Hand-over after the visit

The customer supplies floor-care machines to a large appliance manufacturer, whose contract is reopened every year. They need 30,000 sets a year of a robot vacuum that washes hard floors with a travelling textile belt, together with its service dock. Suppliers of motors and pumps may change between seasons, so these should be of common sizes.

**The robot**
- It vacuums and washes in one pass, for 100 minutes on a charge.
- It maps rooms in the dark and doesn't wet carpets.
- It fits under furniture with 110 mm of clearance and is at most 400 mm wide.
- It crosses door sills of 20 mm.
- The fan reaches 12 kPa on its highest setting, and the belt presses on the floor with 20 N.
- The owner changes the belt without tools.

**The dock**
- Unattended, it charges the robot, empties its dust, refills it, doses detergent, takes its dirty water, and washes and dries the belt.
- It holds at least 2.5 l of clean water, 2.5 l of dirty water and 2 l of dust.
- It is at most 480 mm wide and 520 mm high. With the robot parked, it stands out no more than 550 mm from the wall.
- It runs on 230 V from a CEE 7 socket and is rated at 850 W.

Robot and dock together weigh less than 13 kg dry, so that one person can carry the carton.

**Where it lives**

Kitchens and halls, with hair, grit, wet floors and detergent. Water will be spilt when the tanks are changed, close to mains parts. IEC 60335 applies.

**Who makes it**

A plastics moulder with its own assembly line. Its moulds may have side slides, but no collapsing cores. Assembly is by hand with ordinary screwdrivers, so joints must be reachable from outside as the product is built up.

The designer's answer:

**What the brief's numbers ask for**

1. **Energy.** A pack of eight 18650 cells holds 14.4 V × 5.1 Ah = 73 Wh. Over 100 minutes that allows 44 W. A 60 W fan alone would empty it in 73 minutes, so full suction is for short spells.

2. **Driving load.** I take the robot as 3.5 kg, or 34 N. The dock's ramp rises 20 mm in 168 mm, which takes 4.1 N. A belt pressed with 10 N drags about 7 N at a friction of 0.7. On 70 mm wheels that is 11.1 N × 35 mm / 2 = 0.19 N m each.

**Fitting a dock into 480 × 550 mm of floor**

3. **Tanks above the robot.** The robot is 346 mm wide and its bay 370. Two tanks 116 mm wide beside the bay would make 602 mm. Above it, the dock is 425 wide and 455 high. The suction motor stands between the bay's roof and the dust bag's box.

4. **Rear first.** The belt is at the robot's rear, so that no wheel crosses the washed strip. If the robot parked nose first with its belt over the same wash tray, its nose would reach about 350 mm behind the dock's front. With 76 mm of services and the 168 mm ramp, that makes 594 mm. Parked rear first, belt, water ports and contacts are all where the dock needs them.

5. **A lidar turret.** It sees in the dark, and raises the 80 mm body to 98 mm.

**Washing without flooding**

6. **A spring-stretched belt.** It is 260 mm wide and runs on two aluminium rollers 60 mm apart. Two springs stretch it with 34 N. Twelve outlets wet its upper run; a stainless scraper, 1.5 mm deep in the pile, strips it into a tray. The 0.35 N m drive could give 0.35 / 0.009 = 39 N at the 9 mm roller, but the belt slips sooner, as its two runs share only 34 N. Its wet grip against the floor's 7 N and the scraper has to be tested; if it slips, the springs must be stiffer.

7. **No mop lift yet.** A 10 mm lift would fit under 110 mm, but needs another drive. Instead the belt has a waterproof section, and a magnet and Hall sensor stop it with that side down on carpet.

8. **Tool-free release.** A button moves 2 mm. The cassette swings down 30°, slides 9 mm off its drive and drops out.

**Rolling and sweeping**

9. **Wheel arms.** A common 370 motor gives 8 mN m. Three 45:12 stages multiply it by 52.7 to 0.42 N m before losses; I rate it at 0.3. A 16 N spring on a 29 mm lever presses the tyre down with 16 × 29 / 59.85 = 7.8 N, plus the arm's weight. The axle runs in two sintered bushes. Arms are PA6-GF30, the cluster gears acetal.
   At 0.3 N m the last mesh carries 19 N, or 19 / (4.5 × 0.7 × 0.3) = 20 MPa in the teeth. At the 1 N m current limit it is 67 MPa, about acetal's strength, and cutting a stall comes too late for that peak. The current limit must be about halved, for 34 MPa, and the climb over sills checked with it.

10. **Main brush.** A 12 W motor drives it through 5.6:1 at about 1,300 rpm, rated 0.04 N m. That is 2 N at the bristle tips. The deck floats on two pivots, and a shunt shows a jam.

**Meeting the dock blind**

11. **Parking guides.** Kerbs steer the tyres, two rollers centre the rear, and an acetal shoe holds it down while the caster hangs clear of the ramp. Water nozzles seal in the ports' bores, so they don't push the robot out. A rubber bellows rises to the bin's door and folds into its recess as the belt passes.

**Moving dust and dirty water**

12. **Dust.** It goes through a channel round the wash tray and a riser with a 27 mm bore, into a bag above the 800 W motor.

13. **Dirty water.** A dock pump in the water's path would have to pass hair and grit. I draw air from the dirty tank instead, so that only air reaches that pump. The robot's own small waste pump does take dirty water, through a hose with a strainer of pins round it. The lift from tray to standpipe is about 0.40 m, or 4 kPa. The tank has 3 mm walls, propped by a lip and ribs on the lid.

**Mains under water tanks**

14. **Barriers.** No screw pierces a well, and drains lead spills to the wash tray. The mains board has its own cover. The dock's base, liner, shell, rear cover and top deck are ABS V0, and the cord has two cores, for double insulation.

15. **Leads and hoses.** The robot's main board is at the front, away from its tank. Leads have slack at the wheel arms and brush deck. Hoses push onto barbs and spigots.

**Making**

- *Housings, tanks, ducts:* injection moulded. At 30,000 a year moulds suit them, and screw bosses, ribs and seats come with the shot. Walls are mostly 2 mm in the robot and 2.5 in the dock; tall faces lean 0.6°, short ones 1°. Slides form side openings.
- *Upper shell and bumper:* PC-ABS, for knocks.
- *Gearboxes and mop frame:* PA6-GF30, for stiffness.
- *Rollers:* sawn from 6063 extrusions, whose square bores carry the torque.
- *Headed pins and axles:* cold-headed stainless steel.
- *Scraper and comb:* blanked from stainless sheet.
- *Flat seals:* cut from foam or rubber on steel-rule dies.
- *Bought:* motors, fan, pumps, lidar, sensors, pack, valves, heater, power supply, belt, bag and pleated filter.

**Assembly and service**

1. Build the wheel modules, brush deck and mop drive; weld the robot's tanks and nozzle bar.
2. Fit sensors, caster, wheel modules and deck to the chassis.
3. Add nozzle bar, mop drive, cassette, fan, tank and pumps.
4. Add battery, bumper, main board and rear panel; close the shell; fit the lidar.
5. Latch in the waste tray; add side brush, bin and lid.
6. Build the dock upward from its base: liner, pumps, boards, suction motor, bag box, deck, shell, rear cover, ramp.

The owner lifts out tanks, bag, bin and wash tray, and pulls off the waste tray and brush guard. The battery is behind two screws.

**Check against the brief**

- *100 minutes:* to be tested; only with the fan throttled.
- *Mapping in the dark; dry carpets:* to be tested.
- *Robot under 110 high, 400 wide:* met, 98 and 346 mm, without the soft side bristles.
- *20 mm sill:* missed. It is laid out for about 10, still to be tested. The bumper's edge is 12 mm up, and the mop drive hangs to 2.4 mm. The body must stand 9 mm higher, 107 mm in all, with a waste tray at least 2 mm shallower and more float for the brush deck. The mop with its drive needs a lift of 18 mm after all, and a flatter gearbox, as this one would have only 12 mm above it; that adds weight and moves the dock's ports, and the room and the climb have to be tested.
- *12 kPa:* met by the fan's 15 kPa rating; suction at the floor to be tested.
- *20 N on the belt:* missed, at an estimated 10 N. Twenty would leave 14 N for wheels and caster, and double the drag to 14 N, which takes 28 N on the tyres at an assumed friction of 0.5. It needs stiffer mop springs, at least 1.4 of the carton's spare 1.8 kg as ballast behind the wheels, to unload the caster too, and a belt that is lifted on the ramp. The ballast's room, grip, wheel drive and running time have to be checked.
- *Belt change without tools:* to be tested. No tool is needed, but the belt goes over the right end plates with little slack, while the rear beam is pushed in against its springs.
- *Unattended service:* every function is provided; docking and grip on a wet ramp to be tested. The climb takes 11.1 N, but at a friction of 0.5 the 24 N left for wheels and caster give 12 at most, less the caster's share. The ramp's ribs must add grip, or the belt must be lifted there.
- *Water:* met, about 3.8 l clean and 3.0 l dirty at the float's shut-off.
- *Dust:* met, 2.7 l.
- *Dock 480 wide, 520 high:* met, 425 and 455 mm.
- *550 mm from the wall:* met, 486 mm from the cord bushing to the side bristles when they point forward, and about 525 with the cord's bend.
- *230 V, 850 W:* the 800 W motor leaves 50 W. Charging, pumps and valve together draw about 38 W from the 20 V supply, or some 45 W with its losses at an assumed 85 % efficiency. The controller must hold back the 80 W dryer while the motor runs; input to be tested.
- *Under 13 kg:* 11.2 kg estimated, and 12.6 with the belt's ballast, which leaves 0.4 kg for the mop's lift; to be weighed.
- *Common motors and pumps:* met for the drive motors; fan, lidar and pumps are tied to their seats. The bosses for fan and pumps must come from exchangeable mould inserts, so that a new make changes only an insert; each make's size has to be checked, as only 0.9 mm is free above the robot's fan.
- *IEC 60335:* to be tested, spills first: the wash tray takes only about 0.3 l, and what overflows must be kept from the mains dryer, 4 mm above the base.
- *Hair, grit and detergent:* to be tested, above all detergent on stressed ABS, which can crack, and water on the PA6 mop gears, which swell.
- *Ordinary screwdrivers:* met. The dock shell's four inner screws lie up to 231 mm deep, and are driven from behind with a stock screwdriver whose blade is 250 mm long.
- *Moulds without collapsing cores:* met, with side slides.
- *Yearly volume:* suits the chosen tooling.

One more point is open: the robot's waste tank holds about 90 ml and its fresh tank about 170, so it may go home before its clean water is used up. The customer has to say whether such stops may break the 100 minutes; if not, both tanks must grow.

The model that follows doesn't yet have the changes for the sill, the belt's pressure, the mould inserts and the wheels' current limit. The sill and the belt's pressure hold up its release, and all four must be in before moulds are ordered.

design.py (build123d, millimetres) builds the pieces and their assembly, and ends with product, the parts list, where each made piece names the folder of its shop programs. Its other words: bodies: what moves as one, the first standing still; joins: how the copies of a body hold; joints: a tree, each at 0 in the pose drawn; stops: copies that meet at the end of a range; couples: gears, screws, belts and cables; springs: their two ends; cables: drawn only; order: each copy with the way it comes from, and how far; show: about six seconds of the product at work; bends: pressed aside as the other moves; yearly: how many are made in a year; spec: the ratings, loads, sizes and flows of such a product; drives: what moves each axis. Part 1 of 5:

FILE: design.py
import math
from functools import cache

from build123d import *


# Mouldings and their screws
WALL, DRAFT, STEEP, UNDRAFTED = 2, 1, 0.6, 3  # draft of short and of tall faces; the height that needs none
COVE, DOCK_COVE, THIN_COVE = 1, 1.25, 0.8  # inside corners have a radius of half the wall
SHUT_OFF = 4  # the lean of edges along which the mould's halves shut on each other
GATE_ROOM = 0.6  # the relief for a neighbour's gate
PILOT, CLEAR, BOSS = 2.3, 3.2, 6  # for thread-forming screws 2.9
PRESS, TIGHT, GLUED = 0.04, 0.08, 0.1  # interference of knurled pins, and of bushes and plugs; play of glued seats

# Robot skin; the robot's origin is on the floor under its middle, and it looks along -y
HALF_W, HALF_L, SIDE_R, CORNER_R = 172, 173, 320, 115
SKIRT_Z, CREASE_Z, TOP_Z, SHOULDER, SKIN = 12, 73, 80, 65, 2.2
SEAM_Y, BUMP, LIP_Z, LIP = -47, 4, 17, 1.5
LID_W, LID_L, LID_Y, LID_R, LID_CORNER = 150, 143, -8, 300, 95
CEILING_Z, DECK_Z = 74, 76
WINDOW, SIDE_WINDOW = (-85, 85, 31, 63), (-40, -3, 30, 66)
LOUVRE_Z, LOUVRE_PITCH, LOUVRE_H, LOUVRES, LOUVRE_Y = 30, 6, 3, 7, (13, 78)
TURRET_Y, TURRET_D, TURRET_EAVE, TURRET_Z, CAP_D, CAP_T = -35, 72, 92.5, 98, 69, 0.6
KEY_X, KEY_Y = 11, -109
PANE_X, REAR_SEAM_Z, LUG = 33, 66, (48, 80, 70, 3.4)  # the front window's joints; the rear panel's upper edge; the lugs over it, from x to x, their z and height
CONTACT_X, CONTACT_Z, FILL_PORT, DRAIN_PORT, PORT_Y = 20, 56, (-50, 56), (50, 17), 167.4

# Chassis
FLOOR_Z, FLOOR_TOP, STEP_Y, ROOF_Z, ROOF_TOP = 11, 13, 36, 42, 44
POST_Z, BOARD_Z, EAR_Z, REAR_EAR_Z = 71.5, 60, 21, 52
PACK, PACK_Y, PACK_ROOF, COVER_EAR, COVER_GATE_X = (135, 38, 38), -88, 54, 15.5, 40  # eight 18650 cells
CASTER_Y, CASTER_D, TRAIL, CASTER_ROOF = -130.5, 22, 7, 29
SKID_X, SKID_Y, SKID_Z = 25, (-162, -134, -120), 4
SHELL_POSTS = [(88, -82), (-88, -82), (84, 86), (-112, 72), (82, 20), (-82, 20), (0, -143)]
BOARD_POSTS = [(28, -100), (-28, -100), (80, -116), (-80, -116)]
BOARD = [(-88, -90), (-88, -126), (-76, -137), (76, -137), (88, -126), (88, -90), (81, -90), (81, -66), (39, -66), (39, -90), (-39, -90), (-39, -66), (-81, -66), (-81, -90)]
SOCKETS = {  # the mouth of each side-entry socket on the main board's edge, and the way that it faces
    "contacts": (43.2, -66, 90), "motors": (54.5, -66, 90), "fan": (71.5, -66, 90), "lidar": (-10, -90, 90),
    "feed pump": (-75.5, -66, 90), "speaker": (-67.5, -66, 90), "battery": (-56, -66, 90), "rear": (-44, -66, 90), "left wheel": (88, -100.5, 0), "right wheel": (-88, -100.5, 180),
    "left side cliff": (70, -137, 270), "carpet": (60, -137, 270), "left cliff": (50, -137, 270), "left bumper": (40, -137, 270), "obstacle": (28, -137, 270),
    "side brush": (-71, -137, 270), "wall": (-62, -137, 270), "right side cliff": (-52, -137, 270), "right cliff": (-42, -137, 270), "right bumper": (-32, -137, 270),
}
PACK_SCREWS, PACK_SOCKET, RADIO, ANTENNA = [(77, PACK_Y), (-77, PACK_Y)], (-47, -82), (38, -117), (108, -98)
GUIDES, GUIDE_Z = [(86, -135), (-86, -135)], 19.8
BUMP_SPRING_X, BUMP_SPRING_Y, BUMP_SPRING_Z, BUMP_SWITCHES = 33, (-160, -140), 20, [(68, -134), (-68, -134)]
CLIFFS = [(49.5, -145, 0), (-49.5, -145, 0), (135, -96, 90), (-135, -96, 90)]  # the front two look down 21 ahead of the caster
CARPET, OBSTACLE_EARS, OBSTACLE_Z = (110, -113), [(15, -143), (-15, -143)], 37
WALL_SENSOR, SPEAKER = (-162, -20), (-160, 21, 46)
LIDAR_SCREWS, LIDAR_Z = [(x, y) for x in (-27, 27) for y in (-72, -8)], 66
GUARD_SCREWS, GUARD_Z = [(x, y) for x in (-41.5, 41.5) for y in (-52, -2)], 72

# Gearing, module 0.7
MODULE, SHIFT, BACKLASH, FACE = 0.7, 0.35, 0.12, 4.5
PINION, SPUR, SMALL, MIDDLE = 12, 45, 20, 30  # teeth
STAGE, WIDE_STAGE, SHORT_STAGE = (MODULE * (a + b) / 2 for a, b in ((PINION, SPUR), (SMALL, SPUR), (PINION, MIDDLE)))
PIN_D, PIN_SEAT, BUSH_D, INNER_BUSH_D, PLAY = 2.5, 2.47, 10, 8, 0.05
AXLE_D, AXLE_TIP, AXLE_HEX, AXLE_STEPS = 6 - PLAY, 4 - PLAY, 5, (26, 30.5)  # the hexagon lies between the steps
CLIP_D, CLIP_GROOVE = 3.2, (30.6, 31.25)  # DIN 6799 3.2

# Wheel modules
WHEEL_X, WHEEL_D, WHEEL_W, RIM_D, LUGS = 132, 70, 20, 61, 20
ARM, ARM_X, AXLE_Z, DROP = 3 * STAGE, 121, WHEEL_D / 2, 30
ARM_R, ARM_DEPTH, CUP_D, LEVER, PEG_D = 19.4, 18.5, 29, 29, 4.4
ARM_SCREWS, GEAR_PINS = [(-12, 9.5), (-12, -9.5), (ARM + 21, 0)], [(STAGE, 0), (2 * STAGE, 0)]
HOUSING_EARS, SADDLES = [(110, -88), (154.5, -40), (154.5, 2)], [(122.3, 125.3), (146.4, 149.2)]
HOUSING, HOUSING_ROOF, HOUSING_GATE = (98.2, 149.4, -83.4, STEP_Y - COVE - 0.2), 71.3, (135, -25)
SPRING_X, SPRING_Y, DROP_SWITCH = 114, 24, (103.8, -37.1, 57.3)
POST_WEB, HOOK_SEAT = 1.2, AXLE_Z + LEVER - 0.5  # the web behind the spring's post: its thickness, and its top, which the hook lies on

# Main brush
BRUSH_Y, BRUSH_R, BRUSH_X, TUBE_D, TUNNEL_R, TWIST = -35, 19.5, (-84, 73), 22, 22.3, 40
DECK_X, DECK_PIVOT, DECK_FLOAT, DUCT, MOUTH_Y = (-94, 77), (-4, 31), (-2, 10), (-46, 18, 22, 40), 4
BRUSH_LINE, BRUSH_DEPTH, SHELF_Z, CATCH_Z = 48, 13.2, 48, 17
NOSE_Y, NOSE_SLOPE, NOSE_RISE = (-63, -52), 36, 5  # the guard's nose lifts the deck over a sill; the front latches stand higher on it
BRUSH_BORE = (18, 6.6)  # across its flats, and the radius of its corners
DECK_SCREWS, LATCHES = [(69, -40), (59, -40)], [(-55, -1), (55, -1), (-70, 1), (50, 1)]
CAP_SCREWS = [(DUCT[0] - 11, DECK_PIVOT[0]), (DUCT[1] + 11, DECK_PIVOT[0])]

# Side brush
SIDE_BRUSH, SIDE_MOUNT, SIDE_ANGLE, SIDE_ARM, SIDE_REACH = (-113, -120), 19, 235, 52, 106

# Mop
BELT_W, PILE, FRONT_ROLL, REAR_ROLL = 260, 4, (54, 13, 9), (114, 18, 14)  # each roller's y, z and radius
PLATE_X, PLATE_T, TRUNNION_D, MOP_FLOAT, STRETCH, SLACK = 131, 2.5, 14, (-2, 4), 2.5, 3
BUTTON, BUTTON_PIN_AT, BUTTON_TRAVEL, BARB_Z = (87, 103, 5, 21), (91, 13), 2, 19
SWING, SHIFT_OUT, HANGER_X, FLATS = 30, 9, -143, 10  # released, the mop swings down, slides off its drive and drops through the hanger's keyhole
FRONT_BORE, REAR_BORE, FLUTES, BEAM_PILOT = (13.6, 5), (24.4, 10.3), 24, 7.6
BEAMS, BEAM_Z, TIE_X, TIE_SINK, BELT_SPRING_Y = ((66, 80), (83, 96)), 13, 90, 3.5, (72, 87)
BEAM_SCREWS = [(y, z) for y in (72, 90.5) for z in (7.8, 18.3)]
MOP_X, MOP_DEPTH, MOP_LINE, PRESS_SPRING = 137, 10, 76, (137, 107.8, 22)
NOZZLES, NOZZLE_PITCH, NOZZLE_Y, FEED_X = 12, 21, 58, -125
NOZZLE_SCREWS, HANGER_SCREWS, MOP_SCREWS = [(-50, 48), (60, 48)], [(-152, 46), (-152, 68)], [(156, 50), (156, 70)]
TRAY_X, TRAY_Y, TRAY_Z, SCRAPER_Z = 121, 137, 9, 22
REAR_SCREWS, SCRAPER_SCREWS = [(72, 155), (-72, 155)], [(x, 147.5) for x in (-88, 0, 88)]
CHAMBER_X, CHAMBER_Y, CHAMBER_Z, TRAY_LATCH, TRAY_PEGS = 82, 143, 37.9, (101, 145), [(30, 163), (-30, 163)]
TRAY_BARB = (1.3, 0.9, 0.6)  # its depth, the rise of its underside and the land at its tip
WASTE_SEAT, WASTE_FLOAT, BELT_SENSOR = (56, 155), (-35, 156.5), (90.5, 115)

# Air and water in the robot
BIN, BIN_TOP, BIN_STEP, BIN_WALL, BIN_DOOR = (-62, 54, 8, 58), 71, 47, 1.6, (-35, 7, 16, 30)  # 160 ml ahead of the filters
FAN, FAN_Z, FAN_EARS, FAN_EAR_Z = (45, 112), 54.1, [(86, 104), (14, 139)], 60
FAN_DUCT = [(-53.2, 63.8, 1.2), (50, 63.8, 4), (66.2, 92, 10.2), (64.3, 130.2, 10.2), (25.4, 130.2, 10.2), (6.3, 104, 10.2), (6.3, 75.2, 2.8), (-53.2, 75.2, 1.2)]  # its inside
TANK = [(2, 80, 5), (2, 150, 5), (-60, 148, 20), (-110, 126, 20), (-138, 92, 8), (-138, 80, 5)]
TANK_EARS, TANK_TOP, OVERFLOW, SPIGOT = [(-62, 74.5), (-88, 142)], 71.5, (-20, 95), 3.6  # spigots for hose 2 x 4
PUMPS, PUMP_EARS, SUMP_HOSE = [(-87, 52, 180), (118, 108, 135)], [(-6, -18), (16, -18)], (88, 154)

# Dock; its origin is on the floor under the middle of its front
DOCK_W, DOCK_D, DOCK_H, DOCK_R, DOCK_WALL, NOSE_W = 212.5, 262, 448, 32, 2.5, 210.3
SHELL_Y, REAR_R, LEDGE_Z, NOTCH_Y = 231, 24, 406, (65, 94)
TONGUE, SILL_Z, SILL_SCREWS = 4, (3.4, 5.9), [(s * 205.4, 130) for s in (1, -1)]  # hold the shell's sides along their rear and lower edges
CHIN_Z, THROAT, BAND = 213, (87, 72), (12, 8.5, 6)  # the bevel round the bay: its width, its depth and its drop at the foot
BAY_W, BAY_Z, BAY_Y, POST_W, BASE_Z, SOLE_Z = 185, 137, (51, 186), 200, 23, 1
RAMP_Y, RAMP_R, RAMP_TIP, TRACK_X, TRACK_RIBS, TRACK_PITCH, CLIP_Y = (-168, 18), 52, 3, (100, 166), 17, 9.2, 38
PANEL_W, PANEL_Y, PANEL_Z, TRIM = 57.5, (-33, 16), (257, 455), 2
TANK_X, TANK_Y, TANK_R, TANK_Z, TANK_SKIRT = (84, 200), (22, 256), (12, 27), (258, 444), 421
TANK_SET, TANK_WALL = 2.7, 3  # the tank lies so far inside its lid; its wall bears a vacuum of 5 kPa
HANDLE_Y, HANDLE_H, HANDLE_T = 134, 25, 3.8
BAG_Y, GRIP, DOSER_Y = 87, (-48, 48, 126, 164), (20, 82)
WELL_Z, DOCK_ROOF, RISER, RISER_D, CHIMNEY_Z = 253, BAY_Z + DOCK_WALL, (0, 238.5), 30, 390
WELL_POSTS = [(s * x, y) for s in (1, -1) for x, y in ((112, 72), (150, 172))]
SPILL_DRAINS, SPILL_X, DECK_DRAINS = [(188, 205), (-188, 205)], 176, [(36, 204), (-116, 200)]  # hoses lead what is spilt in the wells to the wash tray
BOX_POSTS, BLOWER_Y = [(s * 62, y) for s in (1, -1) for y in (108, 176)], 150
LINER_SCREWS = [(194, 150), (-194, 150), (-140, 195), (34, 195)]
LOW_TABS, HIGH_TABS = [(s * 178, 160) for s in (1, -1)], [(s * 130, 238) for s in (1, -1)]
REAR_LOW, REAR_HIGH = [(x, 16) for x in (-180, 50, 180)], [(s * 140, 247) for s in (1, -1)]
PANEL_SCREWS = [(s * 42, z) for s in (1, -1) for z in (280, 370)]
SUPPLY_SCREWS, COVER_SCREWS = [(x, y) for x in (-155, -81) for y in (96, 150)], [(-168, 123), (-108, 164)]
GUIDE_ROLLERS, ROLLER_D, ROLLER_Z = [(s * 156, 126.5) for s in (1, -1)], 20, (84.5, 92.5)  # centre the robot's rear within 0.5
SHOE, SHOE_SLOPE, SHOE_SCREWS = (-14, 14, 82, 163), 22, [(s * 8, 106) for s in (1, -1)]
FILL_VALVE, VALVE_EARS, PLINTH = (-168, 224), [(0, -21), (0, 21)], 4
FLOAT_PEG, TANK_FLOAT, TRAY_FLOAT, LID_MAGNET = 4, (101, 237), (60, 138), (27, 240)
DOCK_SOCKETS = {"supply": (96, 146), "contacts": (112, 150), "beacon": (125, 150), "keys": (96, 94), "pump 1": (149, 140), "pump 2": (149, 128), "pump 3": (149, 116), "valve": (149, 105),
                "clean": (109, 94), "lid": (121, 94), "dirty": (133, 94), "tray": (139, 150)}
CONTROL, CONTROL_SCREWS = (78, 162, 88, 156), [(x, y) for x in (83, 157) for y in (93, 151)]
DOCK_PUMPS, DRYER_SCREWS = [(-136, 229, 90), (-94, 229, 90), (-52, 229, 90)], [(54, 215), (176, 215)]
SUMP, DUST_PORT = (-142, 142, 52, 150), (-37, 9, 22, 39)
FEET, BASE_GATE_X = [(s * 188, y) for s in (1, -1) for y in (70, 235)], 30
CLEAN_PORT, WASTE_PORTS, CORD, PLUG = (-142, 228), [(118, 228), (160, 228)], (-120, 160), (60, 300)

# The parked robot stands on its wheels and its belt, with its caster clear of the ramp; a shoe in the bay holds its rear down with 6 N
LEAN, PARK_Y, LEAVE = 1.5, 7, 200
PARKED = Location((0, PARK_Y, BASE_Z + AXLE_Z)) * Rotation(LEAN, 0, 0) * Location((0, 0, -AXLE_Z))
UP, DOWN, LEFT, RIGHT, BACK, FORE = (0, 0, 1), (0, 0, -1), (1, 0, 0), (-1, 0, 0), (0, 1, 0), (0, -1, 0)  # as the robot sees them


# Sketches and features


def polar(centre, radius, angle):
    return centre[0] + radius * math.cos(math.radians(angle)), centre[1] + radius * math.sin(math.radians(angle))


def turned(point, centre, angle):
    u, v = point[0] - centre[0], point[1] - centre[1]
    return polar(centre, math.hypot(u, v), math.degrees(math.atan2(v, u)) + angle)


def closed(runs):
    """The face inside runs of one point or of three (an arc), joined by lines."""
    edges = []
    for run, following in zip(runs, runs[1:] + runs[:1]):
        if len(run) == 3:
            edges.append(Edge.make_three_point_arc(*run))
        if (Vector(run[-1]) - Vector(following[0])).length > 1e-5:
            edges.append(Edge.make_line(run[-1], following[0]))
    face = Face(Wire(edges))
    return face if face.normal_at().Z > 0 else -face


def outline(*corners):
    """A polygon; a corner's third number is its radius."""
    runs = []
    for before, corner, after in zip(corners[-1:] + corners[:-1], corners, corners[1:] + corners[:1]):
        at, radius = Vector(*corner[:2]), corner[2] if len(corner) > 2 else 0
        a, b = ((Vector(*p[:2]) - at).normalized() for p in (before, after))
        half = math.radians(a.get_angle(b)) / 2
        runs.append([at + a * radius / math.tan(half), at + (a + b).normalized() * radius * (1 / math.sin(half) - 1), at + b * radius / math.tan(half)] if radius else [at])
    return closed(runs)


def inset(corners, by):
    """The corners of a convex anticlockwise polygon, moved inward."""
    moved = []
    for before, (x, y, radius), after in zip(corners[-1:] + corners[:-1], corners, corners[1:] + corners[:1]):
        a, b = ((Vector(*p[:2]) - Vector(x, y)).normalized() for p in (before, after))
        at = Vector(x, y) + (a + b).normalized() * by / math.sin(math.radians(a.get_angle(b)) / 2)
        moved.append((at.X, at.Y, radius - by))
    return moved


def rect(u0, u1, v0, v1, radius=0):
    return outline((u0, v0, radius), (u1, v0, radius), (u1, v1, radius), (u0, v1, radius))


def patch(u, v, length, width, radius=0):
    return rect(u - length / 2, u + length / 2, v - width / 2, v + width / 2, radius)


def disc(u, v, d):
    return Face(Wire.make_circle(d / 2, Plane((u, v, 0))))


def discs(places, d):
    return [disc(*p[:2], d) for p in places]


def ring(u, v, outer, inner):
    return disc(u, v, outer) - disc(u, v, inner)


def hull(*circles):
    """A band drawn anticlockwise round circles (u, v, radius)."""
    normals = [math.degrees(math.atan2(b[1] - a[1], b[0] - a[0]) - math.acos((a[2] - b[2]) / math.dist(a[:2], b[:2]))) for a, b in zip(circles, circles[1:] + circles[:1])]
    return closed([[polar(c, c[2], start + (end - start) % 360 * k / 2) for k in range(3)] for c, start, end in zip(circles, normals[-1:] + normals[:-1], normals)])


def hexagon(across):
    return outline(*[polar((0, 0), across / math.sqrt(3), 60 * k) for k in range(6)])


def squircle(half_w, half_l, side_r, corner_r, y=0):
    """A square with bowed sides and round corners: eight tangent arcs."""
    side, end = Vector(half_w - side_r, 0), Vector(0, half_l - side_r)
    chord = side - end
    corner = (side + end) / 2 + Vector(chord.Y, -chord.X).normalized() * math.sqrt((side_r - corner_r) ** 2 - chord.length**2 / 4)
    a, b = (c + (corner - c).normalized() * side_r for c in (side, end))
    middle = corner + ((a + b) / 2 - corner).normalized() * corner_r
    at = lambda p, i, j: (i * p.X, j * p.Y + y)
    runs = []
    for s in (1, -1):
        runs += [[at(a, s, -s), (s * half_w, y), at(a, s, s)], [at(p, s, s) for p in (a, middle, b)], [at(b, s, s), (0, s * half_l + y), at(b, -s, s)], [at(p, -s, s) for p in (b, middle, a)]]
    return closed(runs)


def prism(sketch, start, end, along="z", draft=None, nose=0, root=0):
    """The sketch, true at start, extruded to end, narrowing by its draft; nose rounds the end, and root flares the start. Sketches lie in (x, y), (y, z) or (x, z)."""
    plane = {"z": Plane.XY.offset(start), "x": Plane.YZ.offset(start), "y": Plane.XZ.offset(-start)}[along]
    way = Vector(*(float(along == k) for k in "xyz")) * math.copysign(1, end - start)
    height = abs(end - start)
    if draft is None:
        draft = 0 if height <= UNDRAFTED + 1e-6 else DRAFT if height <= 25 else STEEP
    solids = []
    for face in [f for s in (sketch if isinstance(sketch, list) else [sketch]) for f in s.faces()]:
        solid = extrude(plane * face, height, dir=way, mode=Mode.PRIVATE).solid()
        if draft:
            sides = [f for f in solid.faces() if abs(f.normal_at().dot(way)) < 0.5]
            solid = solid.draft(sides, Plane(plane.origin, z_dir=way), draft)
        if nose:
            solid = solid.fillet(nose, solid.faces().sort_by(Axis(plane.origin, way))[-1].edges())
        if root:
            ground = Solid.extrude(Plane(solid.faces().sort_by(Axis(plane.origin, way))[0]) * patch(0, 0, 1000, 1000), -way)
            standing = solid + ground
            solid = standing.fillet(root, sharp_edges(standing).group_by(Axis(plane.origin, way))[0]) - ground
        solids.append(solid)
    return solids[0] if len(solids) == 1 else solids


def pad(sketch, start, end, along="z", draft=None, nose=0, root=0):
    add(prism(sketch, start, end, along, draft, nose, root))


def pocket(sketch, start, end, along="z", draft=None, nose=0, root=0):
    add(prism(sketch, start, end, along, draft, nose, root), mode=Mode.SUBTRACT)


def sharp_edges(shape, inside=True):
    """The edges in which two faces meet in a sharp inside corner, or in an outside one."""
    sides = {}
    for face in shape.faces():
        for edge in face.edges():
            sides.setdefault(edge, []).append(face.normal_at(edge @ 0.5))
    return ShapeList(edge for edge, (one, *other) in sides.items() if other and one.cross(other[0]).dot(edge % 0.5) * (-1 if inside else 1) > 0.7)


def coved(hollow, radius, mouth):
    """A hollow with its sharp edges rounded, but for those of its mouth, which faces this way."""
    rim = hollow.faces().sort_by(Axis((0, 0, 0), mouth))[-1].edges()
    return hollow.fillet(radius, [edge for edge in sharp_edges(hollow, inside=False) if edge not in rim])


def holes(places, d, start, end, along="z"):
    pocket(discs(places, d), start, end, along, 0)


def pilots(places, top, floor, along="z"):
    pocket(discs(places, PILOT), top, floor, along, 0.55 if abs(top - floor) > 8 else 0)


def bosses(places, root, top, floor=None, along="z"):
    """Screw bosses, piloted down to floor."""
    pad(discs(places, BOSS + 0.4), root, top, along)
    pilots(places, top, root if floor is None else floor, along)


def posts(places, under, top, d=9):
    """Tall screw posts, cored from beneath."""
    pad(discs(places, d), under + WALL, top, draft=STEEP, root=COVE)
    pocket(discs(places, d - 3.6), under, top - 9, draft=STEEP)
    pilots(places, top, top - 10)


def both(places):
    return [(s * x, *rest) for s in (1, -1) for x, *rest in places]


def handed(side):
    """Turns the left piece in hand into the right one."""
    if side < 0:
        mirror(about=Plane.YZ, mode=Mode.REPLACE)


def facing(point, way=UP):
    return Plane(point, z_dir=way, x_dir=BACK if way[0] else LEFT).location


def across(x, y, z, side=1, phase=0):
    """A place whose axis lies along side * x, turned by phase from y toward z."""
    return Plane((x, y, z), x_dir=(0, *polar((0, 0), 1, phase)), z_dir=(side, 0, 0)).location


def spot(x, y, angle=0, z=0):
    return Location((x, y, z), (0, 0, angle))


# Robot skin


def plan(by=0):
    return squircle(HALF_W - by, HALF_L - by, SIDE_R - by, CORNER_R - by)


def lid_plan(by=0):
    return squircle(LID_W - by, LID_L - by, LID_R - by, LID_CORNER - by, LID_Y)


def flank(by=0, low=SKIRT_Z - 4):
    return prism(plan(by), CREASE_Z, low, draft=-DRAFT)


@cache
def hood(wall=0, low=SKIRT_Z):
    """The robot's outer body, or with a wall the room inside it."""
    crease = CREASE_Z - wall * math.tan(math.radians(SHOULDER / 2))
    body = prism(plan(wall), crease, low, draft=-DRAFT) + prism(plan(wall), crease, TOP_Z - wall, draft=SHOULDER)
    return body.fillet(2 * COVE, body.edges().filter_by(Plane.XY).group_by(Axis.Z)[1]) if wall else body


def louvres(y0, y1, first=0):
    return [rect(y0, y1, LOUVRE_Z + k * LOUVRE_PITCH - LOUVRE_H / 2, LOUVRE_Z + k * LOUVRE_PITCH + LOUVRE_H / 2) for k in range(first, LOUVRES)]


def scoop(by=0):
    """Room for a fingertip behind the lid"""
    return patch(0, LID_Y + LID_L, 32 + 2 * by, 22 + 2 * by, 5 + by)


def lugs():
    x0, x1, z, height = LUG
    return [hull((s * x0, z, height / 2), (s * x1, z, height / 2)) for s in (1, -1)]


def stop_height():
    """Where the brush tunnel's crown stands at the top of its float."""
    return turned((BRUSH_Y, BRUSH_R), DECK_PIVOT, -DECK_FLOAT[1])[1] + TUNNEL_R


def make_upper_shell():
    start = LOUVRE_Y[0]
    with BuildPart() as shell:
        add(hood())
        add(hood(SKIN, SKIRT_Z - 1), mode=Mode.SUBTRACT)
        pad(lid_plan(-2.8), TOP_Z - SKIN, DECK_Z, root=COVE)
        pocket(rect(-190, 190, -190, SEAM_Y + 0.3), TOP_Z, SKIRT_Z - 1, draft=0)  # the bumper's room
        pad(lid_plan(-2.8), CEILING_Z, DECK_Z)
        pad(scoop(WALL), TOP_Z - 1, CEILING_Z)
        pocket(scoop(), TOP_Z, DECK_Z)
        pocket(lid_plan(-0.7), TOP_Z, DECK_Z, nose=0.6)
        pocket(rect(-TRAY_X - 1, TRAY_X + 1, 120, 190), SKIRT_Z - 1, REAR_SEAM_Z)
        add([lug & flank(-1.6) - flank(1) for lug in prism(lugs(), 150, 180, "y")])
        # Well for the lidar and the turret's foot
        pad(rect(-48, 48, -88, 6, 8), CEILING_Z, GUARD_Z - WALL, root=COVE)
        pad(rect(-36.5, 36.5, -81.5, 0.5, 8), GUARD_Z - WALL, 56, root=COVE)
        pocket(rect(-46, 46, -86, 4, 6), DECK_Z, GUARD_Z)
        pocket(rect(-34.5, 34.5, -79.5, -1.5, 6), GUARD_Z, 58, nose=COVE)
        bosses(LIDAR_SCREWS, 58, LIDAR_Z, 57.2)
        bosses(GUARD_SCREWS, GUARD_Z - WALL, 64, GUARD_Z)
        pad(patch(0, BRUSH_Y - 2, 1.6, 12), 56, stop_height())
        pocket(rect(BIN[0] - 0.8, BIN[1] + 0.8, BIN[2] - 0.6, BIN[3] + 0.8, 4), DECK_Z, CEILING_Z)
        holes([(BIN[0] - 2, STEP_Y), (BIN[1] + 2, STEP_Y)], 24, DECK_Z, CEILING_Z)  # finger and thumb take the bin here
        pocket(patch(SOCKETS["lidar"][0], -78, 12, 12, 2), 56, GUARD_Z, draft=0)  # the lidar's lead
        pad(discs(SHELL_POSTS, 10.5), CEILING_Z, POST_Z)
        holes(SHELL_POSTS, 7, DECK_Z, POST_Z + WALL)
        holes(SHELL_POSTS, CLEAR, DECK_Z, POST_Z)
        holes(both([(KEY_X, KEY_Y)]), 5, DECK_Z, CEILING_Z)
        # Louvres: shallow grooves, open at their front ends
        for side in (1, -1):
            add([groove - flank(0.8) for groove in prism(louvres(*LOUVRE_Y), side * 180, side * 155, "x", 0)], mode=Mode.SUBTRACT)
        pocket(louvres(start, start + 15, 1) + louvres(start + 17, start + 33, 1), 180, 160, "x", 0)
        pocket(louvres(start, start + 21, 2) + [rect(*SIDE_WINDOW, 5)], -180, -160, "x", 0)
    return shell.part


def port_seat(place):
    """A flat seat for a water port, square to the way into the dock."""
    pocket(disc(*place, 14.4), PORT_Y, 180, "y", -DRAFT)
    holes([place], 10, PORT_Y + 1, PORT_Y - SKIN - 1, "y")


def make_rear_panel():
    """It carries the contacts, the fill port and the rear transceiver. It goes on from behind, so that the port slips over the tank's spigot"""
    half, top = TRAY_X + 0.2, REAR_SEAM_Z - 0.4
    between = lambda z0, z1, x=half: prism(rect(-x, x, z0, z1), 120, 180, "y", 0)
    with BuildPart() as panel:
        add(flank() - flank(SKIN) & between(ROOF_Z + 0.2, top))
        add(flank(1) - flank(SKIN + 1.4) & between(top - 2, top, half - 4))
        add(flank(SKIN + 0.2) - flank(SKIN + 1.4) & between(top, top + 2.4, half - 4))  # a lip behind the shell's edge
        for x, y in REAR_SCREWS:
            ear = prism(rect(x - 6, x + 6, REAR_EAR_Z - 0.16, REAR_EAR_Z + WALL + 0.16), y + 15, y - 5, "y", STEEP)
            add(ear & prism(hull((x, y, 4.5), (x, y + 20, 5)), REAR_EAR_Z - 1, REAR_EAR_Z + 3, draft=0) & flank(1))
        add(prism(disc(*FILL_PORT, 17.6), PORT_Y - SKIN, 175, "y", -DRAFT) & flank(0.5))
        port_seat(FILL_PORT)
        holes(both([(CONTACT_X, CONTACT_Z)]), STUD[0] - PRESS / 2, 180, 160, "y")
        holes([(0, CONTACT_Z)], 8, 180, 160, "y")
        holes(REAR_SCREWS, CLEAR, REAR_EAR_Z - 1, REAR_EAR_Z + 3)
    return panel.part


def make_top_lid():
    magnets = SHELL_POSTS[:4]
    with BuildPart() as lid:
        pad(lid_plan(), DECK_Z, TOP_Z)
        chamfer(lid.faces().sort_by(Axis.Z)[-1].edges(), 0.5)
        pocket(lid_plan(1.8), DECK_Z, TOP_Z - WALL)
        pocket(scoop(-4), DECK_Z, TOP_Z - WALL)
        pad(discs(magnets, 9), TOP_Z - WALL, DECK_Z)
        holes(magnets, 6.1, DECK_Z, TOP_Z - WALL)
        pocket([disc(0, TURRET_Y, TURRET_D + 8), hull((-18, KEY_Y, 7.2), (18, KEY_Y, 7.2))], TOP_Z, TOP_Z - WALL)
    return lid.part


def make_keypad():
    pill = lambda r: hull((-18, KEY_Y, r), (18, KEY_Y, r))
    with BuildPart() as keys:
        pad(pill(9.5), DECK_Z, TOP_Z - WALL)
        pad(pill(7), TOP_Z - WALL, TOP_Z)
        pocket(pill(5.8), DECK_Z, TOP_Z - 1.4)
        pad(discs(both([(KEY_X, KEY_Y)]), 4), TOP_Z - 1.4, BOARD_Z + 7.1)  # plungers on the board's switches
    return keys.part


def make_bumper():
    with BuildPart() as bumper:
        add(hood(0, LIP_Z))
        add(hood(SKIN, LIP_Z - 1), mode=Mode.SUBTRACT)
        pocket(plan(17.3), TOP_Z, TOP_Z - 3)
        pocket(rect(-190, 190, SEAM_Y - BUMP - 0.6, 190), TOP_Z, LIP_Z - 1, draft=0)
        pocket(rect(*WINDOW, 4), -180, -150, "y", 0)
    return bumper.part


def make_bumper_strip():
    """The bumper's bottom lip. Its tongues guide it on the chassis, its tabs take the springs, its flags break the switches' light."""
    low, high, rim = FLOOR_TOP + 0.2, FLOOR_TOP + 2.2, GUIDE_Z - 0.4
    front = rect(-190, 190, -190, SEAM_Y - BUMP - 0.6)
    with BuildPart() as strip:
        pad((plan(-1 - LIP) - plan(1.2)) & front, SKIRT_Z, LIP_Z - WALL)
        add(prism(plan(-1 - LIP), LIP_Z - WALL, LIP_Z, draft=35) & prism(front - plan(1.2), LIP_Z - WALL, LIP_Z))
        pad([(plan(0.5) - plan(4)) & front, (plan(3) - plan(13)) & rect(-106, 106, -190, 0)], low, high, draft=DRAFT)
        pad((plan(0.5) - plan(2.8)) & front, high, LIP_Z, draft=DRAFT)
        pad((plan(1.4) - plan(2.7)) & front, LIP_Z, LIP_Z + 1, draft=DRAFT)  # locates the bumper
        pad([rect(x - 8, x + 8, -170, y + 8, 3) & plan(3.4) for x, y in GUIDES], low, rim - 3)
        slots = lambda r: [hull((x, y - BUMP + 0.2, r), (x, y - 0.2, r)) for x, y in GUIDES]
        pad(slots(3.25 + WALL), rim - 3, rim)  # the screws' washers lie over these rims
        pocket(slots(3.25), low, rim)
        pad([rect(x - 5, x + 5, BUMP_SPRING_Y[0] - 2, BUMP_SPRING_Y[0]) for x in (BUMP_SPRING_X, -BUMP_SPRING_X)], low, BUMP_SPRING_Z + 4, draft=STEEP)
        pad(discs(both([(BUMP_SPRING_X, BUMP_SPRING_Z)]), 3.8), BUMP_SPRING_Y[0] - 0.5, BUMP_SPRING_Y[0] + 2.5, "y")
        pocket([rect(x - 2.5, x + 2.5, BUMP_SPRING_Y[0], -150) for x in (BUMP_SPRING_X, -BUMP_SPRING_X)], low, high)
        pad([rect(x - 0.8, x + 0.8, -158, y - 9) for x, y in BUMP_SWITCHES], low, low + 3)
        pad([rect(x - 0.8, x + 0.8, y - 16, y - 2.5) for x, y in BUMP_SWITCHES], low + 3, 23)
    return strip.part


def make_front_window():
    x0, x1, z0, z1 = WINDOW
    with BuildPart() as pane:
        add(prism(rect(x0 + 0.1, x1 - 0.1, z0 + 0.1, z1 - 0.1, 3.9), -180, -150, "y", 0) & flank(0.2))
        add(prism(rect(x0 - 2, x1 + 2, z0 - 2, z1 + 2, 6), -180, -150, "y", 0) & flank(SKIN + 0.03))  # welding flange
        add(flank(SKIN + 1.2), mode=Mode.SUBTRACT)
        add(prism(rect(x0 + 2, x1 - 2, z0 + 2, z1 - 2, 2), -180, -150, "y", 0) & flank(SKIN - 0.2), mode=Mode.SUBTRACT)
        add([joint - flank(0.55) for joint in prism([rect(x - 0.4, x + 0.4, z0, z1) for x in (PANE_X, -PANE_X)], -180, -150, "y", 0)], mode=Mode.SUBTRACT)
    return pane.part


def make_side_window():
    y0, y1, z0, z1 = SIDE_WINDOW
    with BuildPart() as pane:
        add(prism(rect(y0 + 0.1, y1 - 0.1, z0 + 0.1, z1 - 0.1, 4.9), -180, -160, "x", 0) & flank(0.2))
        add(prism(rect(y0 - 2, y1 + 2, z0 - 2, z1 + 2, 7), -180, -160, "x", 0) & flank(SKIN + 0.03))  # welding flange
        add(flank(SKIN + 1.2), mode=Mode.SUBTRACT)
        add(prism(rect(y0 + 2, y1 - 2, z0 + 2, z1 - 2, 3), -180, -160, "x", 0) & flank(SKIN - 0.2), mode=Mode.SUBTRACT)
    return pane.part


def make_turret_guard():
    r, eave, top = TURRET_D / 2, TURRET_EAVE, TURRET_Z - CAP_T
    with BuildPart() as guard:
        flange = rect(-45.6, 45.6, GATE_ROOM - 86 - TURRET_Y, 3.6 - TURRET_Y, 6)
        pad(flange, GUARD_Z, GUARD_Z + WALL)
        add(prism(disc(0, 0, TURRET_D + 4.8), GUARD_Z + WALL, TOP_Z - 1, root=COVE) & prism(flange, GUARD_Z, TOP_Z, draft=0))
        pocket(disc(0, 0, TURRET_D + 0.8), GUARD_Z, TOP_Z - 1)
        drum = prism(disc(0, 0, TURRET_D + 0.4), TOP_Z - 1, TURRET_Z)
        add(drum - prism(disc(0, 0, 80), TOP_Z - 2, eave, draft=0))
        arch = prism(rect(-4.8, 4.8, eave - 3, eave) - discs([(-4.9, eave - 3), (4.9, eave - 3)], 6), r - 4, r + 2, "x", 0)  # rounds the openings' corners
        pillar = prism(rect(r - 2.8, r + 2, -2, 2), eave, TOP_Z - 4, draft=STEEP) + (arch & prism(rect(r - 2.8, r + 2, -6, 6), eave, TOP_Z, draft=STEEP))
        pillars = [pillar.rotate(Axis.Z, 90 * k) for k in range(4)]
        add([pillar & (drum + prism(disc(0, 0, TURRET_D + 3), TOP_Z - 4, TOP_Z - 1)) for pillar in pillars])
        pocket(disc(0, 0, TURRET_D - 5.8), eave, top - 1.9, nose=COVE)
        pocket(disc(0, 0, CAP_D + 0.3), TURRET_Z, top)
        holes([(x, y - TURRET_Y) for x, y in GUARD_SCREWS], CLEAR, GUARD_Z + WALL, GUARD_Z)
    return guard.part


def make_turret_cap():
    with BuildPart() as cap:
        pad(disc(0, 0, CAP_D), 0, CAP_T)
    return cap.part


# Chassis


def pump_ears(pumps):
    return [turned((x + u, y + v), (x, y), angle) for x, y, angle in pumps for u, v in PUMP_EARS]


def journal(x):
    """The wheel arm's drafted motor cup at x, with its running play."""
    return CUP_D - 2 * (x - ARM_X) * math.tan(math.radians(STEEP)) + 0.3


def mop_ledge():
    """The inner edge, the rear end and the top of the ledge that the mop's button lies on when the mop hangs free."""
    y = 96
    return PLATE_X + PLATE_T + BUTTON_TRAVEL + 4.3, y, BARB_Z + (y - FRONT_ROLL[0]) * math.tan(math.radians(MOP_FLOAT[0]))


def make_chassis():
    pack_x, pack_y = PACK[0] / 2 + 1.4, PACK[1] / 2 + 0.9
    pivot_y, pivot_z = DECK_PIVOT
    with BuildPart() as chassis:
        pad([plan(1.6) & rect(-190, 190, SEAM_Y + 1, STEP_Y - 3), plan(9) & rect(-190, 190, -190, SEAM_Y + 2)], FLOOR_Z, FLOOR_TOP)
        # Mop bay
        bay = outline((STEP_Y - 3, FLOOR_Z), (190, FLOOR_Z), (190, ROOF_TOP), (STEP_Y + 0.6, ROOF_TOP, COVE + WALL), (STEP_Y, FLOOR_TOP, COVE), (STEP_Y - 3, FLOOR_TOP))
        add(prism(bay, -190, 190, "x", 0) & prism(plan(2.15), FLOOR_Z, ROOF_TOP, draft=0))
        pocket(rect(-190, 190, STEP_Y + WALL, 190), FLOOR_Z, ROOF_Z, draft=DRAFT, nose=COVE)
        # Wells for the battery, the caster and the side brush
        pad(patch(0, PACK_Y, 2 * pack_x + 4, 2 * pack_y + 4, 4), FLOOR_TOP, PACK_ROOF, nose=COVE + WALL, root=COVE)
        pad(rect(-23, 23, CASTER_Y - 23, PACK_Y, 4), FLOOR_TOP, CASTER_ROOF, nose=COVE + WALL, root=COVE)
        pad(disc(*SIDE_BRUSH, 30), FLOOR_Z, SIDE_MOUNT, nose=COVE + WALL)
        pad(discs(PACK_SCREWS, 14.6), FLOOR_TOP, COVER_EAR + WALL)
        pocket([hull((x, y, 5.1), (0.85 * x, y, 5.1)) for x, y in PACK_SCREWS], FLOOR_Z, FLOOR_TOP + 0.2)
        pocket(discs(PACK_SCREWS, 10.6), FLOOR_Z, COVER_EAR)
        pocket(patch(0, PACK_Y, 2 * pack_x, 2 * pack_y, 2), FLOOR_Z, PACK_ROOF - WALL, nose=COVE)
        pocket(patch(COVER_GATE_X, PACK_Y - pack_y, 8, GATE_ROOM), FLOOR_Z, FLOOR_TOP)  # clears the battery cover's gate
        pocket(rect(-21, 21, CASTER_Y - 21, PACK_Y - pack_y - WALL, 2), FLOOR_Z, CASTER_ROOF - WALL, nose=COVE)
        pocket(disc(*SIDE_BRUSH, 26), FLOOR_Z, SIDE_MOUNT - WALL, nose=COVE)
        pad(disc(0, CASTER_Y, 12.6), CASTER_ROOF, 38)
        pocket(disc(0, CASTER_Y, 8.4), CASTER_ROOF - WALL, 38, draft=STEEP)
        pocket([disc(*SIDE_BRUSH, 7.4), *discs([(SIDE_BRUSH[0] + s * 8.5, SIDE_BRUSH[1]) for s in (1, -1)], CLEAR)], SIDE_MOUNT, SIDE_MOUNT - WALL)
        pocket(patch(*PACK_SOCKET, 14 + GLUED, 8 + GLUED), PACK_ROOF, PACK_ROOF - WALL)
        toe, knee, heel = SKID_Y
        skid = prism(outline((toe, FLOOR_Z + 0.5), (knee, SKID_Z, 8), (heel, SKID_Z, 2), (heel + 7, FLOOR_Z + 0.5)), -30, 30, "x", 0)
        add([rib & skid for rib in prism([rect(x - 1, x + 1, toe - 2, heel + 9) for x in (SKID_X, -SKID_X)], FLOOR_Z + 0.5, 0)])  # they lift the nose onto a sill
        # Beams beside the brush, guides for the bin, saddles for the wheel arms and the brush deck
        pad([rect(s * 95.2, s * 97.6, -78, STEP_Y + 1) for s in (1, -1)], FLOOR_TOP, 30, draft=STEEP)
        fillet(sharp_edges(chassis.part).filter_by(lambda edge: 95 < abs(edge.center().X) < 96 and edge.center().Z < 30), COVE)
        pad([patch(s * 96.4, -ARM, 2, 14) for s in (1, -1)], 30, AXLE_Z + 5, draft=STEEP)
        pad([rect(x - 0.75, x + 0.75, BIN[2] + 1, STEP_Y + 1) for x in (BIN[0] - 1, BIN[1] + 1)], FLOOR_TOP, ROOF_Z - COVE, draft=STEEP)
        for x0, x1 in SADDLES:
            add([prism(rect(s * x0, s * x1, -ARM - 14, -ARM + 14), FLOOR_TOP, AXLE_Z - 7, root=THIN_COVE) - prism(disc(-ARM, AXLE_Z, journal(x0)), s * (x0 - 1), s * (x1 + 1), "x", 0) for s in (1, -1)])
        for x in (DUCT[0] - 3.3, DUCT[1] + 3.3):
            add(prism(patch(x, pivot_y, 3.6, 10), FLOOR_TOP, pivot_z) - prism(disc(pivot_y, pivot_z, 4.7), x - 3, x + 3, "x", 0))
        pad([rect(x - 6, x + 6, y - 0.8, y + 0.8) for x, y in [(x + math.copysign(3, -x), y) for x, y in CAP_SCREWS]], FLOOR_TOP, pivot_z - 6)
        tongue = [Face(outline(*FAN_DUCT).outer_wire().offset_2d(-by)) for by in (0.1, 1.1)]  # locates the fan duct for welding
        pad(tongue[0] - tongue[1], ROOF_TOP, ROOF_TOP + 1.2)
        # Screw bosses and posts
        posts([p for p in SHELL_POSTS if -100 < p[1] < STEP_Y], FLOOR_Z, POST_Z)
        posts([p for p in SHELL_POSTS if p[1] > STEP_Y], ROOF_Z, POST_Z, 8)
        posts(SHELL_POSTS[-1:], CASTER_ROOF - WALL, POST_Z, 8.4)
        posts(BOARD_POSTS[2:], FLOOR_Z, BOARD_Z, 8.4)
        posts(CAP_SCREWS, FLOOR_Z, pivot_z, 7.6)
        bosses(BOARD_POSTS[:2], PACK_ROOF, BOARD_Z, PACK_ROOF - 1)  # blind, so that no screw meets the cells
        bosses(both(HOUSING_EARS), FLOOR_TOP, EAR_Z, FLOOR_Z)
        bosses(PACK_SCREWS, COVER_EAR + WALL, COVER_EAR + 8, COVER_EAR)
        bosses(OBSTACLE_EARS, CASTER_ROOF, OBSTACLE_Z, CASTER_ROOF - WALL)
        bosses(TANK_EARS + pump_ears(PUMPS) + HANGER_SCREWS + REAR_SCREWS, ROOF_TOP, REAR_EAR_Z, ROOF_Z)
        bosses(FAN_EARS, ROOF_TOP, FAN_EAR_Z, FAN_EAR_Z - 11)
        bosses(MOP_SCREWS, ROOF_Z, ROOF_Z - 7, ROOF_TOP)
        pad(discs(GUIDES, BOSS + 0.1), FLOOR_TOP, GUIDE_Z)
        holes(GUIDES, PILOT, GUIDE_Z, FLOOR_Z)
        # Seats for springs and sensors
        pad([rect(x - 5, x + 5, BUMP_SPRING_Y[1], BUMP_SPRING_Y[1] + 2.2) for x in (BUMP_SPRING_X, -BUMP_SPRING_X)], FLOOR_TOP, BUMP_SPRING_Z + 4, draft=STEEP)
        pad(discs(both([(BUMP_SPRING_X, BUMP_SPRING_Z)]), 3.8), BUMP_SPRING_Y[1] + 0.5, BUMP_SPRING_Y[1] - 2.5, "y")
        pad(discs(both([PRESS_SPRING]), 4.25), ROOF_Z, ROOF_Z - 8)  # they grip the mop's springs
        ledge_x, ledge_y, ledge_z = mop_ledge()
        post = outline((ledge_x + 2.3, ROOF_Z), (ledge_x + 2, ledge_z - 3.5), (ledge_x + 4.3, ledge_z - 3.5), (ledge_x + 5.1, ROOF_Z))  # the mop's button catches on its ledge
        add(prism(post, ledge_y - 10, ledge_y + 2, "y", 0) & prism(patch(ledge_x, ledge_y - 4, 20, 10.6), ROOF_Z, ledge_z - 3.5, draft=3))
        pad(outline((ledge_x, ledge_z), (ledge_x, ledge_z - 0.8), (ledge_x + 2.3, ledge_z - 3.3), (ledge_x + 2.3, ledge_z)), ledge_y - 7.6, ledge_y - 0.4, "y", 0)
        seats = [spot(*c) * patch(0, 0, 16 + GLUED, 8 + GLUED) for c in CLIFFS] + [patch(*p, 12 + GLUED, 6 + GLUED) for p in BUMP_SWITCHES] + [disc(*CARPET, 16 + GLUED), patch(*WALL_SENSOR, 8 + GLUED, 24 + GLUED)]
        rims = [spot(*c) * patch(0, 0, 19, 11) for c in CLIFFS] + [patch(x, y, 15, 9) for x, y in BUMP_SWITCHES] + [disc(*CARPET, 19), patch(*WALL_SENSOR, 11, 27)]
        pad(rims, FLOOR_TOP, FLOOR_TOP + 3)
        pocket(seats, FLOOR_TOP + 3, FLOOR_TOP)
        add(prism(patch(SPEAKER[0] + 1, SPEAKER[1], 3, 26), FLOOR_TOP, SPEAKER[2] - 6) - prism(disc(*SPEAKER[1:], 28.1), SPEAKER[0] - 3, SPEAKER[0] + 4, "x", 0))
        # Openings in the floor and the roof
        wheels = [outline(*[(s * x, y) for x, y in ((97.6, -72), (121.6, -72), (121.6, -44), (144, -44), (144, STEP_Y), (97.6, STEP_Y))]) for s in (1, -1)]
        brush = outline((-95.2, -65.8), (95.2, -65.8), (95.2, 0), (74, 0), (74, -9.2), (56, -9.2), (56, -7), (44, -7), (44, -9.2), (-64, -9.2), (-64, -7), (-76, -7), (-76, -9.2), (-95.2, -9.2))
        eyes = [spot(*c) * patch(0, 0, 12, 5) for c in CLIFFS] + [disc(*CARPET, 13)]
        under_pips = [rect(x - 2.5, x + 2.5, BUMP_SPRING_Y[1] - 3.5, BUMP_SPRING_Y[1]) for x in (BUMP_SPRING_X, -BUMP_SPRING_X)]
        door = rect(BIN_DOOR[0] - 3.5, BIN_DOOR[1] + 3.5, BIN_DOOR[2] - 3, BIN_DOOR[3] + 3, 2)
        pocket([*wheels, brush, door, *eyes, *under_pips], FLOOR_TOP + COVE, FLOOR_Z)
        pocket([rect(MOP_X - 1.6, MOP_X + MOP_DEPTH + 4.8, 39, 85), disc(FEED_X, NOZZLE_Y, 6), disc(*SUMP_HOSE, 6), disc(*OVERFLOW, 7), *discs(NOZZLE_SCREWS, CLEAR)], ROOF_TOP, ROOF_Z - COVE)
        catches = [rect(x - 5.6, x + 5.6, y + 0.1, y + 14) for x, y in both([TRAY_LATCH])]
        pocket([*catches, *discs(TRAY_PEGS, 3.9), disc(*WASTE_SEAT, 12), rect(ledge_x - 1.5, ledge_x + 2.3, ledge_y - 9, ledge_y + 1)], ROOF_TOP, ROOF_Z)
    return chassis.part

def make_battery_cover():
    """It lies flush in the floor, and its ears sink the screws' heads."""
    ears, top = [(x, 0) for x, y in PACK_SCREWS], COVER_EAR - FLOOR_Z
    with BuildPart() as cover:
        pad([patch(0, 0, PACK[0] + 2.2, PACK[1] + 1.2, 2), rect(ears[1][0], ears[0][0], -4.6, 4.6)], 0, WALL)
        pad([patch(x, 0, 1.4, 36) for x in (-60, -20, 20, 60)], WALL, 2.5)
        pad(discs(ears, 10), 0, top)
        holes(ears, 6.4, 0, top - WALL)
        holes(ears, CLEAR, 0, top)
    return cover.part


def make_caster_fork():
    """Its origin is on the floor under the swivel."""
    top = CASTER_ROOF - WALL
    with BuildPart() as fork:
        pad(disc(0, 0, 36), top - 3.2, top - 0.6)
        pad(ring(0, 0, 15, 8), top - 0.6, top)
        pad(disc(0, 0, 8), top - 0.6, 38.3, draft=STEEP)
        pocket(disc(0, 0, 2.6), 38.3, top - 3.2, draft=STEEP)
        for side in (1, -1):
            cheek = prism(hull((2, 24, 11), (TRAIL, CASTER_D / 2, 4.5)), side * 6, side * 10, "x", 0)
            add(cheek & prism(rect(side * 6.2, side * 9.2, -15, 15), top - 3.2, 4, draft=STEEP))
        holes([(TRAIL, CASTER_D / 2)], PIN_SEAT, -12, 12, "x")
    return fork.part


def make_caster_wheel():
    with BuildPart() as wheel:
        for side in (1, -1):
            pad(disc(0, 0, CASTER_D), 0, side * 5.9, draft=3)
            pocket(ring(0, 0, 17, 6.4), side * 5.9, side * 1)
        holes([(0, 0)], PIN_D + 0.25, -6, 6)
    return wheel.part


# Gears


@cache
def teeth(count):
    """Involute teeth, one of them on +x. Pinions are shifted out and their wheels in by as much."""
    shift = SHIFT if count <= SMALL else -SHIFT
    pressure, pitch = math.radians(20), MODULE * count / 2
    base, tip, root = pitch * math.cos(pressure), pitch + MODULE * (1 + shift), pitch - MODULE * (1.25 - shift)
    involute = lambda a: math.tan(a) - a
    thick = (MODULE * (math.pi / 2 + 2 * shift * math.tan(pressure)) - BACKLASH / 2) / (2 * pitch)
    half = lambda r: math.degrees(thick + involute(pressure) - involute(math.acos(min(base / r, 1))))
    foot = max(base, root)
    radii = (foot, (foot + tip) / 2, tip)
    runs = []
    for k in range(count):
        at = lambda r, s: polar((0, 0), r, 360 * k / count + s * half(r))
        runs += [[at(root, -1)], [at(r, -1) for r in radii], [at(r, 1) for r in radii[::-1]], [at(root, 1)]]
    return closed(runs)


def mesh_phase(phase, driver, follower, line):
    """Where the follower's first tooth stands, if the driver's stands at phase and the follower lies along line."""
    return line + 180 + 180 / follower - (phase - line) * driver / follower


def gear_blank(count, width=FACE, hub=9):
    pad(teeth(count), 0, width, draft=0)
    rim = MODULE * count - 6
    if rim > hub + 1.9:
        pocket(ring(0, 0, rim, hub), 0, width - 1.9)


def make_motor_pinion():
    with BuildPart() as gear:
        gear_blank(PINION, 5.2)
        holes([(0, 0)], 2 - PRESS, 0, 5.2)
    return gear.part


def make_cluster_gear():
    with BuildPart() as gear:
        gear_blank(SPUR, hub=6.6)
        pad(teeth(PINION), FACE, 10, draft=0)
        holes([(0, 0)], PIN_D + 0.15, 0, 10)
    return gear.part


def make_axle_gear():
    with BuildPart() as gear:
        gear_blank(SPUR, hub=10.4)
        pocket(hexagon(AXLE_HEX + PLAY), 0, FACE, draft=0)
    return gear.part


def make_brush_pinion():
    with BuildPart() as gear:
        gear_blank(SMALL, 4)
        holes([(0, 0)], 2.3 - PRESS, 0, 4)
    return gear.part


def make_brush_gear():
    with BuildPart() as gear:
        gear_blank(MIDDLE, hub=10.4)
        holes([(0, 0)], AXLE_D - PRESS, 0, FACE)
    return gear.part


def d_shaft(d, flat):
    return disc(0, 0, d) & rect(-d, flat - d / 2, -d, d)


def make_mop_pinion():
    with BuildPart() as gear:
        gear_blank(SMALL)
        pocket(d_shaft(4 - PRESS, 3.5 - PRESS), 0, FACE, draft=0)
    return gear.part


def make_mop_idler():
    with BuildPart() as gear:
        gear_blank(SPUR, 6, 6.6)
        holes([(0, 0)], PIN_D + 0.15, 0, 6)
    return gear.part


def make_mop_coupling():
    """The gear on the front roller's blade; its stub runs in the gearbox's lid."""
    with BuildPart() as gear:
        gear_blank(SMALL, 7.2)
        pad(disc(0, 0, 4), 7.2, 10)
        pocket(patch(0, 0, 7.1, 4.1), 0, 5.6, draft=0)
    return gear.part


# Wheel modules. The arm's origin is on its pivot, at the motor's face.


def arm_outline(r):
    return hull((0, 0, r), (ARM, 0, r))


def make_wheel_arm(side=1):
    with BuildPart() as arm:
        pad([arm_outline(ARM_R), disc(*ARM_SCREWS[2], 6.8)], 0, -ARM_DEPTH, "x", STEEP)
        pad(hull((0, 12, 8), (0, LEVER, 5)), 0, -3, "x")
        pad(disc(0, LEVER, PEG_D), -3, -21, "x", STEEP)  # the spring's peg
        pocket(arm_outline(ARM_R - WALL), -ARM_DEPTH, -WALL, "x", STEEP, nose=COVE)
        pad(discs(ARM_SCREWS[:2], 6.4), -WALL, -ARM_DEPTH, "x", STEEP)
        pilots(ARM_SCREWS, -ARM_DEPTH, -9.5, "x")
        pocket(discs(ARM_SCREWS[2:], 3), 0, -8, "x")
        pad(disc(0, 0, CUP_D), 0, 31, "x", root=COVE)
        pocket(disc(0, 0, 25.4), 31, 0, "x")
        pad(disc(STAGE, 0, 6), -WALL, -2.8, "x")
        pad(disc(2 * STAGE, 0, 6), -WALL, -7.8, "x")
        pad(disc(ARM, 0, 14), -WALL, -6, "x")
        pocket([disc(0, 0, 6.6), *discs([(0, 8.5), (0, -8.5)], CLEAR), *discs(GEAR_PINS, PIN_SEAT), disc(ARM, 0, BUSH_D - TIGHT)], 0, -8, "x", 0)
        pad(discs(GEAR_PINS, 5), 0, 1.1, "x")  # the pins are shut in between these and the lid
        handed(side)
    return arm.part


def make_arm_lid():
    """One lid serves both sides; its origin is on the pivot, on the face that meets the arm."""
    with BuildPart() as lid:
        pad([arm_outline(ARM_R - 0.2), disc(*ARM_SCREWS[2], 6.6)], 0, WALL)
        pad(disc(*GEAR_PINS[0], 6), 0, -5.3)
        pad(disc(*GEAR_PINS[1], 6), 0, -0.3)
        pad(discs(GEAR_PINS, 5.6), WALL, 3.6)
        pad([ring(0, 0, 9, 5.4), ring(ARM, 0, 12, 5.4)], WALL, 4.7)  # thrust face at the pivot, and a lip behind the bush
        pad(ring(ARM, 0, 2 * (ARM_R - WALL) - GLUED, 32.4) & rect(ARM - 9, ARM + 20, -20, 20), 0, -0.8)  # centres the lid's bush on the arm's
        holes(GEAR_PINS, PIN_D + 0.1, -6, 1.9)
        pocket([disc(ARM, 0, INNER_BUSH_D - TIGHT), *discs(ARM_SCREWS, CLEAR)], 0, 4, draft=0)
    return lid.part


def trough_room():
    """All that lies behind the leaning mouth of the spring's trough."""
    lean = (DECK_Z - AXLE_Z - ARM_R) * math.tan(math.radians(SHUT_OFF))
    return prism(outline((-8 - lean, DECK_Z), (-8, AXLE_Z + ARM_R), (40, AXLE_Z + ARM_R), (40, DECK_Z)), SPRING_X - 9, SPRING_X + 9, "x", 0)


def make_wheel_housing(side=1):
    (x0, x1, y0, y1), roof, stop_z, (inner, outer) = HOUSING, HOUSING_ROOF, AXLE_Z + ARM_R, SADDLES
    lever_y, lever_z = turned((-ARM, AXLE_Z + LEVER), (-ARM, AXLE_Z), -DROP)
    switch_x, switch_y, switch_z = DROP_SWITCH
    pins, peg = [(switch_x + s * 3.25, switch_y) for s in (1, -1)], (SPRING_X, SPRING_Y + PEG_D / 2 - 0.08)
    with BuildPart() as housing:
        pad(rect(90, x1, y0, 45, 4), FLOOR_TOP, roof + 1.7, nose=COVE + 1.7)
        pocket(rect(80, x1 - 2.2, y0 + 2.2, 55, 2), FLOOR_TOP, roof, nose=COVE)
        add(prism(rect(x0, 160, -90, y1), FLOOR_TOP, roof + 1.7, draft=0), mode=Mode.INTERSECT)
        pad(rect(*inner, y0 + 2, -ARM + 14), roof, AXLE_Z + 7, root=THIN_COVE)
        pocket(hull((-ARM, AXLE_Z, journal(outer[0]) / 2), (-ARM, 0, 15)), 144, 152, "x", 0)
        pocket(disc(-ARM, AXLE_Z, journal(inner[0])), inner[0] - 1, inner[1] + 1, "x", 0)
        # The spring goes in from above, through a slot, and is pulled onto a post in a trough whose floor is the upper stop
        add(prism(rect(SPRING_X - 6, SPRING_X + 6, -12, y1 - 1, 1), roof, stop_z, root=THIN_COVE) & trough_room())
        pocket(rect(SPRING_X - 4.1, SPRING_X + 4.1, -12, y1 - 2.8, 1.2), roof + 1.7, stop_z + WALL, nose=THIN_COVE)
        pocket(rect(SPRING_X - 4.1, SPRING_X + 4.1, -ARM - 2, -9), roof + 1.7, roof)
        pad(disc(*peg, PEG_D), stop_z + WALL, DECK_Z - 2.6, draft=STEEP)
        pad(rect(SPRING_X - POST_WEB / 2, SPRING_X + POST_WEB / 2, peg[1], y1 - 2), stop_z + WALL, HOOK_SEAT, draft=STEEP)  # ties the post to the trough's end
        pad(disc(*HOUSING_GATE, 8), roof + 1.7, DECK_Z - 2.6)  # the sprue stands here
        pad(rect(118.4, 121, lever_y + 4.9, lever_y + 14), roof, lever_z - 3, draft=STEEP)  # lower stop
        pad(discs(pins, 4.2), roof, switch_z + 5.8)
        pad(discs(pins, 2 - GLUED), switch_z + 5.8, switch_z + 1, draft=0)
        front, *flanks = HOUSING_EARS
        pad([rect(front[0] - 4.5, front[0] + 4.5, front[1] - 4, -82, 1), *[rect(148, x + 4, y - 4.5, y + 4.5, 1) for x, y in flanks]], EAR_Z, EAR_Z + WALL)
        holes(HOUSING_EARS, CLEAR, EAR_Z + WALL, EAR_Z)
        handed(side)
    return housing.part


def rim_body():
    return prism(disc(0, 0, RIM_D), 0, WHEEL_W / 2) + prism(disc(0, 0, RIM_D), 0, -WHEEL_W / 2)


def make_wheel():
    """Its axis is z, and +z is the outside."""
    with BuildPart() as wheel:
        add(rim_body())
        pocket(disc(0, 0, RIM_D - 4), WHEEL_W / 2, WALL, nose=COVE)
        pocket(disc(0, 0, RIM_D - 4), -WHEEL_W / 2, 0)
        pad(disc(0, 0, 10.6), 0, -WHEEL_W / 2 - 0.8)
        pad([rect(4, RIM_D / 2 - 1.2, -0.7, 0.7).rotate(Axis.Z, 60 * k) for k in range(6)], 0, -8)
        fillet(sharp_edges(wheel).filter_by_position(Axis.Z, -7, 1), COVE)
        holes([(0, 0)], AXLE_D - PRESS, WALL, -WHEEL_W)
        pocket(disc(0, 0, AXLE_D + 0.6), -WHEEL_W / 2 - 0.8, -6, draft=2)
    return wheel.part


def make_tyre():
    with BuildPart() as tyre:
        pad(disc(0, 0, WHEEL_D), -WHEEL_W / 2, WHEEL_W / 2, draft=0)
        for side in (1, -1):
            grooves = [rect(WHEEL_D / 2 - 2, WHEEL_D, -2, 2).rotate(Axis.Z, 360 / LUGS * (k + side / 4)) for k in range(LUGS)]
            pocket(grooves, side * WHEEL_W / 2, side * 0.8, draft=0)
        add(rim_body(), mode=Mode.SUBTRACT)
    return tyre.part


def headed(d, length, head, height):
    """A cold-headed pin; the head stands on z = 0 and the shank points down."""
    with BuildPart() as pin:
        revolve(Plane.XZ * outline((0, -length), (d / 2 - 0.3, -length), (d / 2, 0.3 - length), (d / 2, 0), (head / 2, 0), (head / 2, height, 0.4), (0, height)), Axis.Z)
    return pin.part


AXLE, TIE_PIN, STUD, HANDLE_PIN = (AXLE_D, 35, 10, 2), (4, 29, 7, 1.4), (3, 7, 6, 1.4), (4, 9, 7, 1.4)  # shank, length, head, its height
SPINDLE, BUTTON_PIN = (AXLE_D, 13.6, 9, 5.4), (3, 9, 5.4, 1.2)  # the spindle's head is a hexagon, 9 across
